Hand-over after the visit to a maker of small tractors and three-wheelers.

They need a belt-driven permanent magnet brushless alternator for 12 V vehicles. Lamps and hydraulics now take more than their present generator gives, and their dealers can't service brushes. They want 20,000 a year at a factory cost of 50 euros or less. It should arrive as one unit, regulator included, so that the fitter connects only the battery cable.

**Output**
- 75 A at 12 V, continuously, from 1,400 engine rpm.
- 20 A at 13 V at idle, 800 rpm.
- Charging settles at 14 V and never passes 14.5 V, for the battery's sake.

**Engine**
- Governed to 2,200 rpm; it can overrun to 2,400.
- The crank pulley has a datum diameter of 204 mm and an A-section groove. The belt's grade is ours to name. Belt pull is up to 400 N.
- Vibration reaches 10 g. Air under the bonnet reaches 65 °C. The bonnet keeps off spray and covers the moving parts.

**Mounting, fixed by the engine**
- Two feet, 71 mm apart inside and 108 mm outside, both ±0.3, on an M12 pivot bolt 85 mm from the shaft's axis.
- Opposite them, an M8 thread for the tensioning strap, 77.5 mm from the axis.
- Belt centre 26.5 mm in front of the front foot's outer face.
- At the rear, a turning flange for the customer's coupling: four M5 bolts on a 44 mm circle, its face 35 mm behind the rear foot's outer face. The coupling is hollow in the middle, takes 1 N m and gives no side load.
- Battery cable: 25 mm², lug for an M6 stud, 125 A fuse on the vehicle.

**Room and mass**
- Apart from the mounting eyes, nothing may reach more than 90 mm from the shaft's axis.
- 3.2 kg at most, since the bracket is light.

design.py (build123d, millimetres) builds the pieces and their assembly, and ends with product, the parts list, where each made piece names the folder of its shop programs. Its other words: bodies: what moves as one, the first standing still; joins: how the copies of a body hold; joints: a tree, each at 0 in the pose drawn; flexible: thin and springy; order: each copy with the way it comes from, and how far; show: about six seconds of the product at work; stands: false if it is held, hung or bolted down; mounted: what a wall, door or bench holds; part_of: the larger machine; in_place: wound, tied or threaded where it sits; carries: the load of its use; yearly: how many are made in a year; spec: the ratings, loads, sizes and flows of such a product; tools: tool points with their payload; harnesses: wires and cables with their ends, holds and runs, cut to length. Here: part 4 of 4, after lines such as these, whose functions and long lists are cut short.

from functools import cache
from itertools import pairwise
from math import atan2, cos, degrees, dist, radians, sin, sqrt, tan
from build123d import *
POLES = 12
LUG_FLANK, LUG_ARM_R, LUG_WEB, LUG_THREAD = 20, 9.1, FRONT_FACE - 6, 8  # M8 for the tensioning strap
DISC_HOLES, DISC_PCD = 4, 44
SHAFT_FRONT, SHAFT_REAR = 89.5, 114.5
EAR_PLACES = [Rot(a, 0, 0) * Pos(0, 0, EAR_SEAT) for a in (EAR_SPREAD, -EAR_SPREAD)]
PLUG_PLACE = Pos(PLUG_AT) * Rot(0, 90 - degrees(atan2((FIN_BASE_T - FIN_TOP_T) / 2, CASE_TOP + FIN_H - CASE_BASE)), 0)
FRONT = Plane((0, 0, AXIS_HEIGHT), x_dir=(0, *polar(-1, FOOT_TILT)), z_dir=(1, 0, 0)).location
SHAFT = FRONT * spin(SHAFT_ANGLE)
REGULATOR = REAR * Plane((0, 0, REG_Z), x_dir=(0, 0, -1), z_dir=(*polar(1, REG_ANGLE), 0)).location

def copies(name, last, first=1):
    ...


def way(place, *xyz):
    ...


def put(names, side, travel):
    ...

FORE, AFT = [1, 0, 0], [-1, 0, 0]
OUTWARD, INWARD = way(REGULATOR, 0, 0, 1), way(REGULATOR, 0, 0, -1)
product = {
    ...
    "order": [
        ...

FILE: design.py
        {"group": "rotor", "steps": [
            {"put": ["Shaft-1"]},
            put("Rotor core-1", FORE, 105),
            put(copies("Magnet", POLES), FORE, 105),
            {"put": ["Magnet sleeve-1"], "in_place": "wound"},  # curing, magnetising and balancing to G6.3 follow, and have no step
            put(["Rear bearing inner ring-1", "Rear bearing outer ring-1"], AFT, 55),
            put("Locating ring-1", FORE, 65)]},
        put("Wave washer-1", FORE, 100),
        put("@rotor", FORE, 140),  # in a guide, since the magnets pull it sideways
        {"group": "drive end", "steps": [
            {"put": ["Front housing-1"]},
            put(["Front bearing outer ring-1", "Front bearing inner ring-1"], AFT, 40),
            put("Bearing retainer-1", AFT, 30),
            put(copies("Retainer screw", 3), AFT, 50),
            put(copies("Lock washer M4", 3), FORE, 12),
            put(copies("Nut M4", 3), FORE, 12)]},
        put("@drive end", FORE, 85),  # pressed on by the bearing's inner ring
        put(copies("Washer M5", 3), FORE, 55),
        put(copies("Lock washer M5", 3), FORE, 55),
        put(copies("Through bolt", 3), FORE, 115),
        put("Fan spacer-1", FORE, 50),
        put("Woodruff key-1", way(SHAFT, 1, 0, 0), 100),
        put("Fan-1", FORE, 45),
        put("Pulley-1", FORE, 35),
        put("Lock washer M14-1", FORE, 20),
        put("Pulley nut-1", FORE, 20),
        put("Rear sleeve-1", AFT, 45),
        put("Rear disc-1", AFT, 20),
        put("Lock washer M10-1", AFT, 20),
        put("Rear nut-1", AFT, 20),
        {"group": "regulator", "steps": [
            {"put": ["Regulator case-1"]},
            put("LED-1", INWARD, 40),
            put(copies("Trigger thyristor", 2), INWARD, 40),
            put(copies("Trigger screw", 2), OUTWARD, 15),
            put(copies("Lock washer M3", 2), INWARD, 35),
            put(copies("Nut M3", 2), INWARD, 35),
            put("Grommet-1", AFT, 10),
            {"group": "board", "steps": [{"put": ["Regulator board-1"]}]},  # its three leads are soldered in on the bench
            put("@board", INWARD, 25),  # they are drawn out through the grommet as it goes in
            put("Blanking plug-1", way(REGULATOR * PLUG_PLACE, 0, 0, 1), 10),
            {"put": ["Potting-1"], "in_place": "poured"}]},  # once the leads are sealed in the grommet with silicone, not drawn
        put("@regulator", OUTWARD, 40),
        *[put(screw, way(REGULATOR * p, 0, 0, 1), 40) for screw, p in zip(copies("Regulator screw", 2), EAR_PLACES)],
        put([*copies("Ring lug", 3), "Washer M6-2"], AFT, 15),  # the shorter green lead goes on the stud next to the output
        put([*copies("Lock washer M5", 8, 6), "Washer M6-3"], AFT, 15),
        put("Open lock washer M6-1", AFT, 15),
        put([*copies("Nut M5", 6, 4), "Nut M6-2"], AFT, 15),
        put([*copies("Stud cap", 3), "Output cap-1"], AFT, 25),  # the output's comes off again for the battery's lug
    ],
    "show": [{"move": {"rotor": 180}, "seconds": 1.5}, {"light": True, "seconds": 0.5}, {"move": {"rotor": 1620}, "seconds": 4, "steady": True}],
    "carries": [{"on": ["Pulley-1"], "newtons": 400, "way": way(FRONT, 0, 1, 0)}],  # the belt's pull; its direction is the engine's
    "stands": False,
    "mounted": ["Front housing-1", "Rear housing-1"],
    "part_of": "tractor engine",
    "spec": {
        "volts": 12, "amps": 83, "watts": 1000, "hz": 450, "ka": 0.15, "bil_kv": 0.5, "watts_lost": 350, "cooling": "fan", "ip": 0,  # at 4,500 rpm
        "grams": 2900,
        "size": [SHAFT_FRONT + SHAFT_REAR, None, None],
        "mates": [["Output stud-1", "stud M6"], ["Front housing-1", f"M{LUG_THREAD}"], ["Rear disc-1", f"PCD {DISC_PCD}"]],
        "swap": {"pull": way(FRONT, -1, 0, 0), "grip": "Front housing-1", "release": "the engine's pivot and strap bolts", "live": False, "tools": True},
        "loads": [{"joint": "rotor", "newton_metres": 3.6}],
    },
}
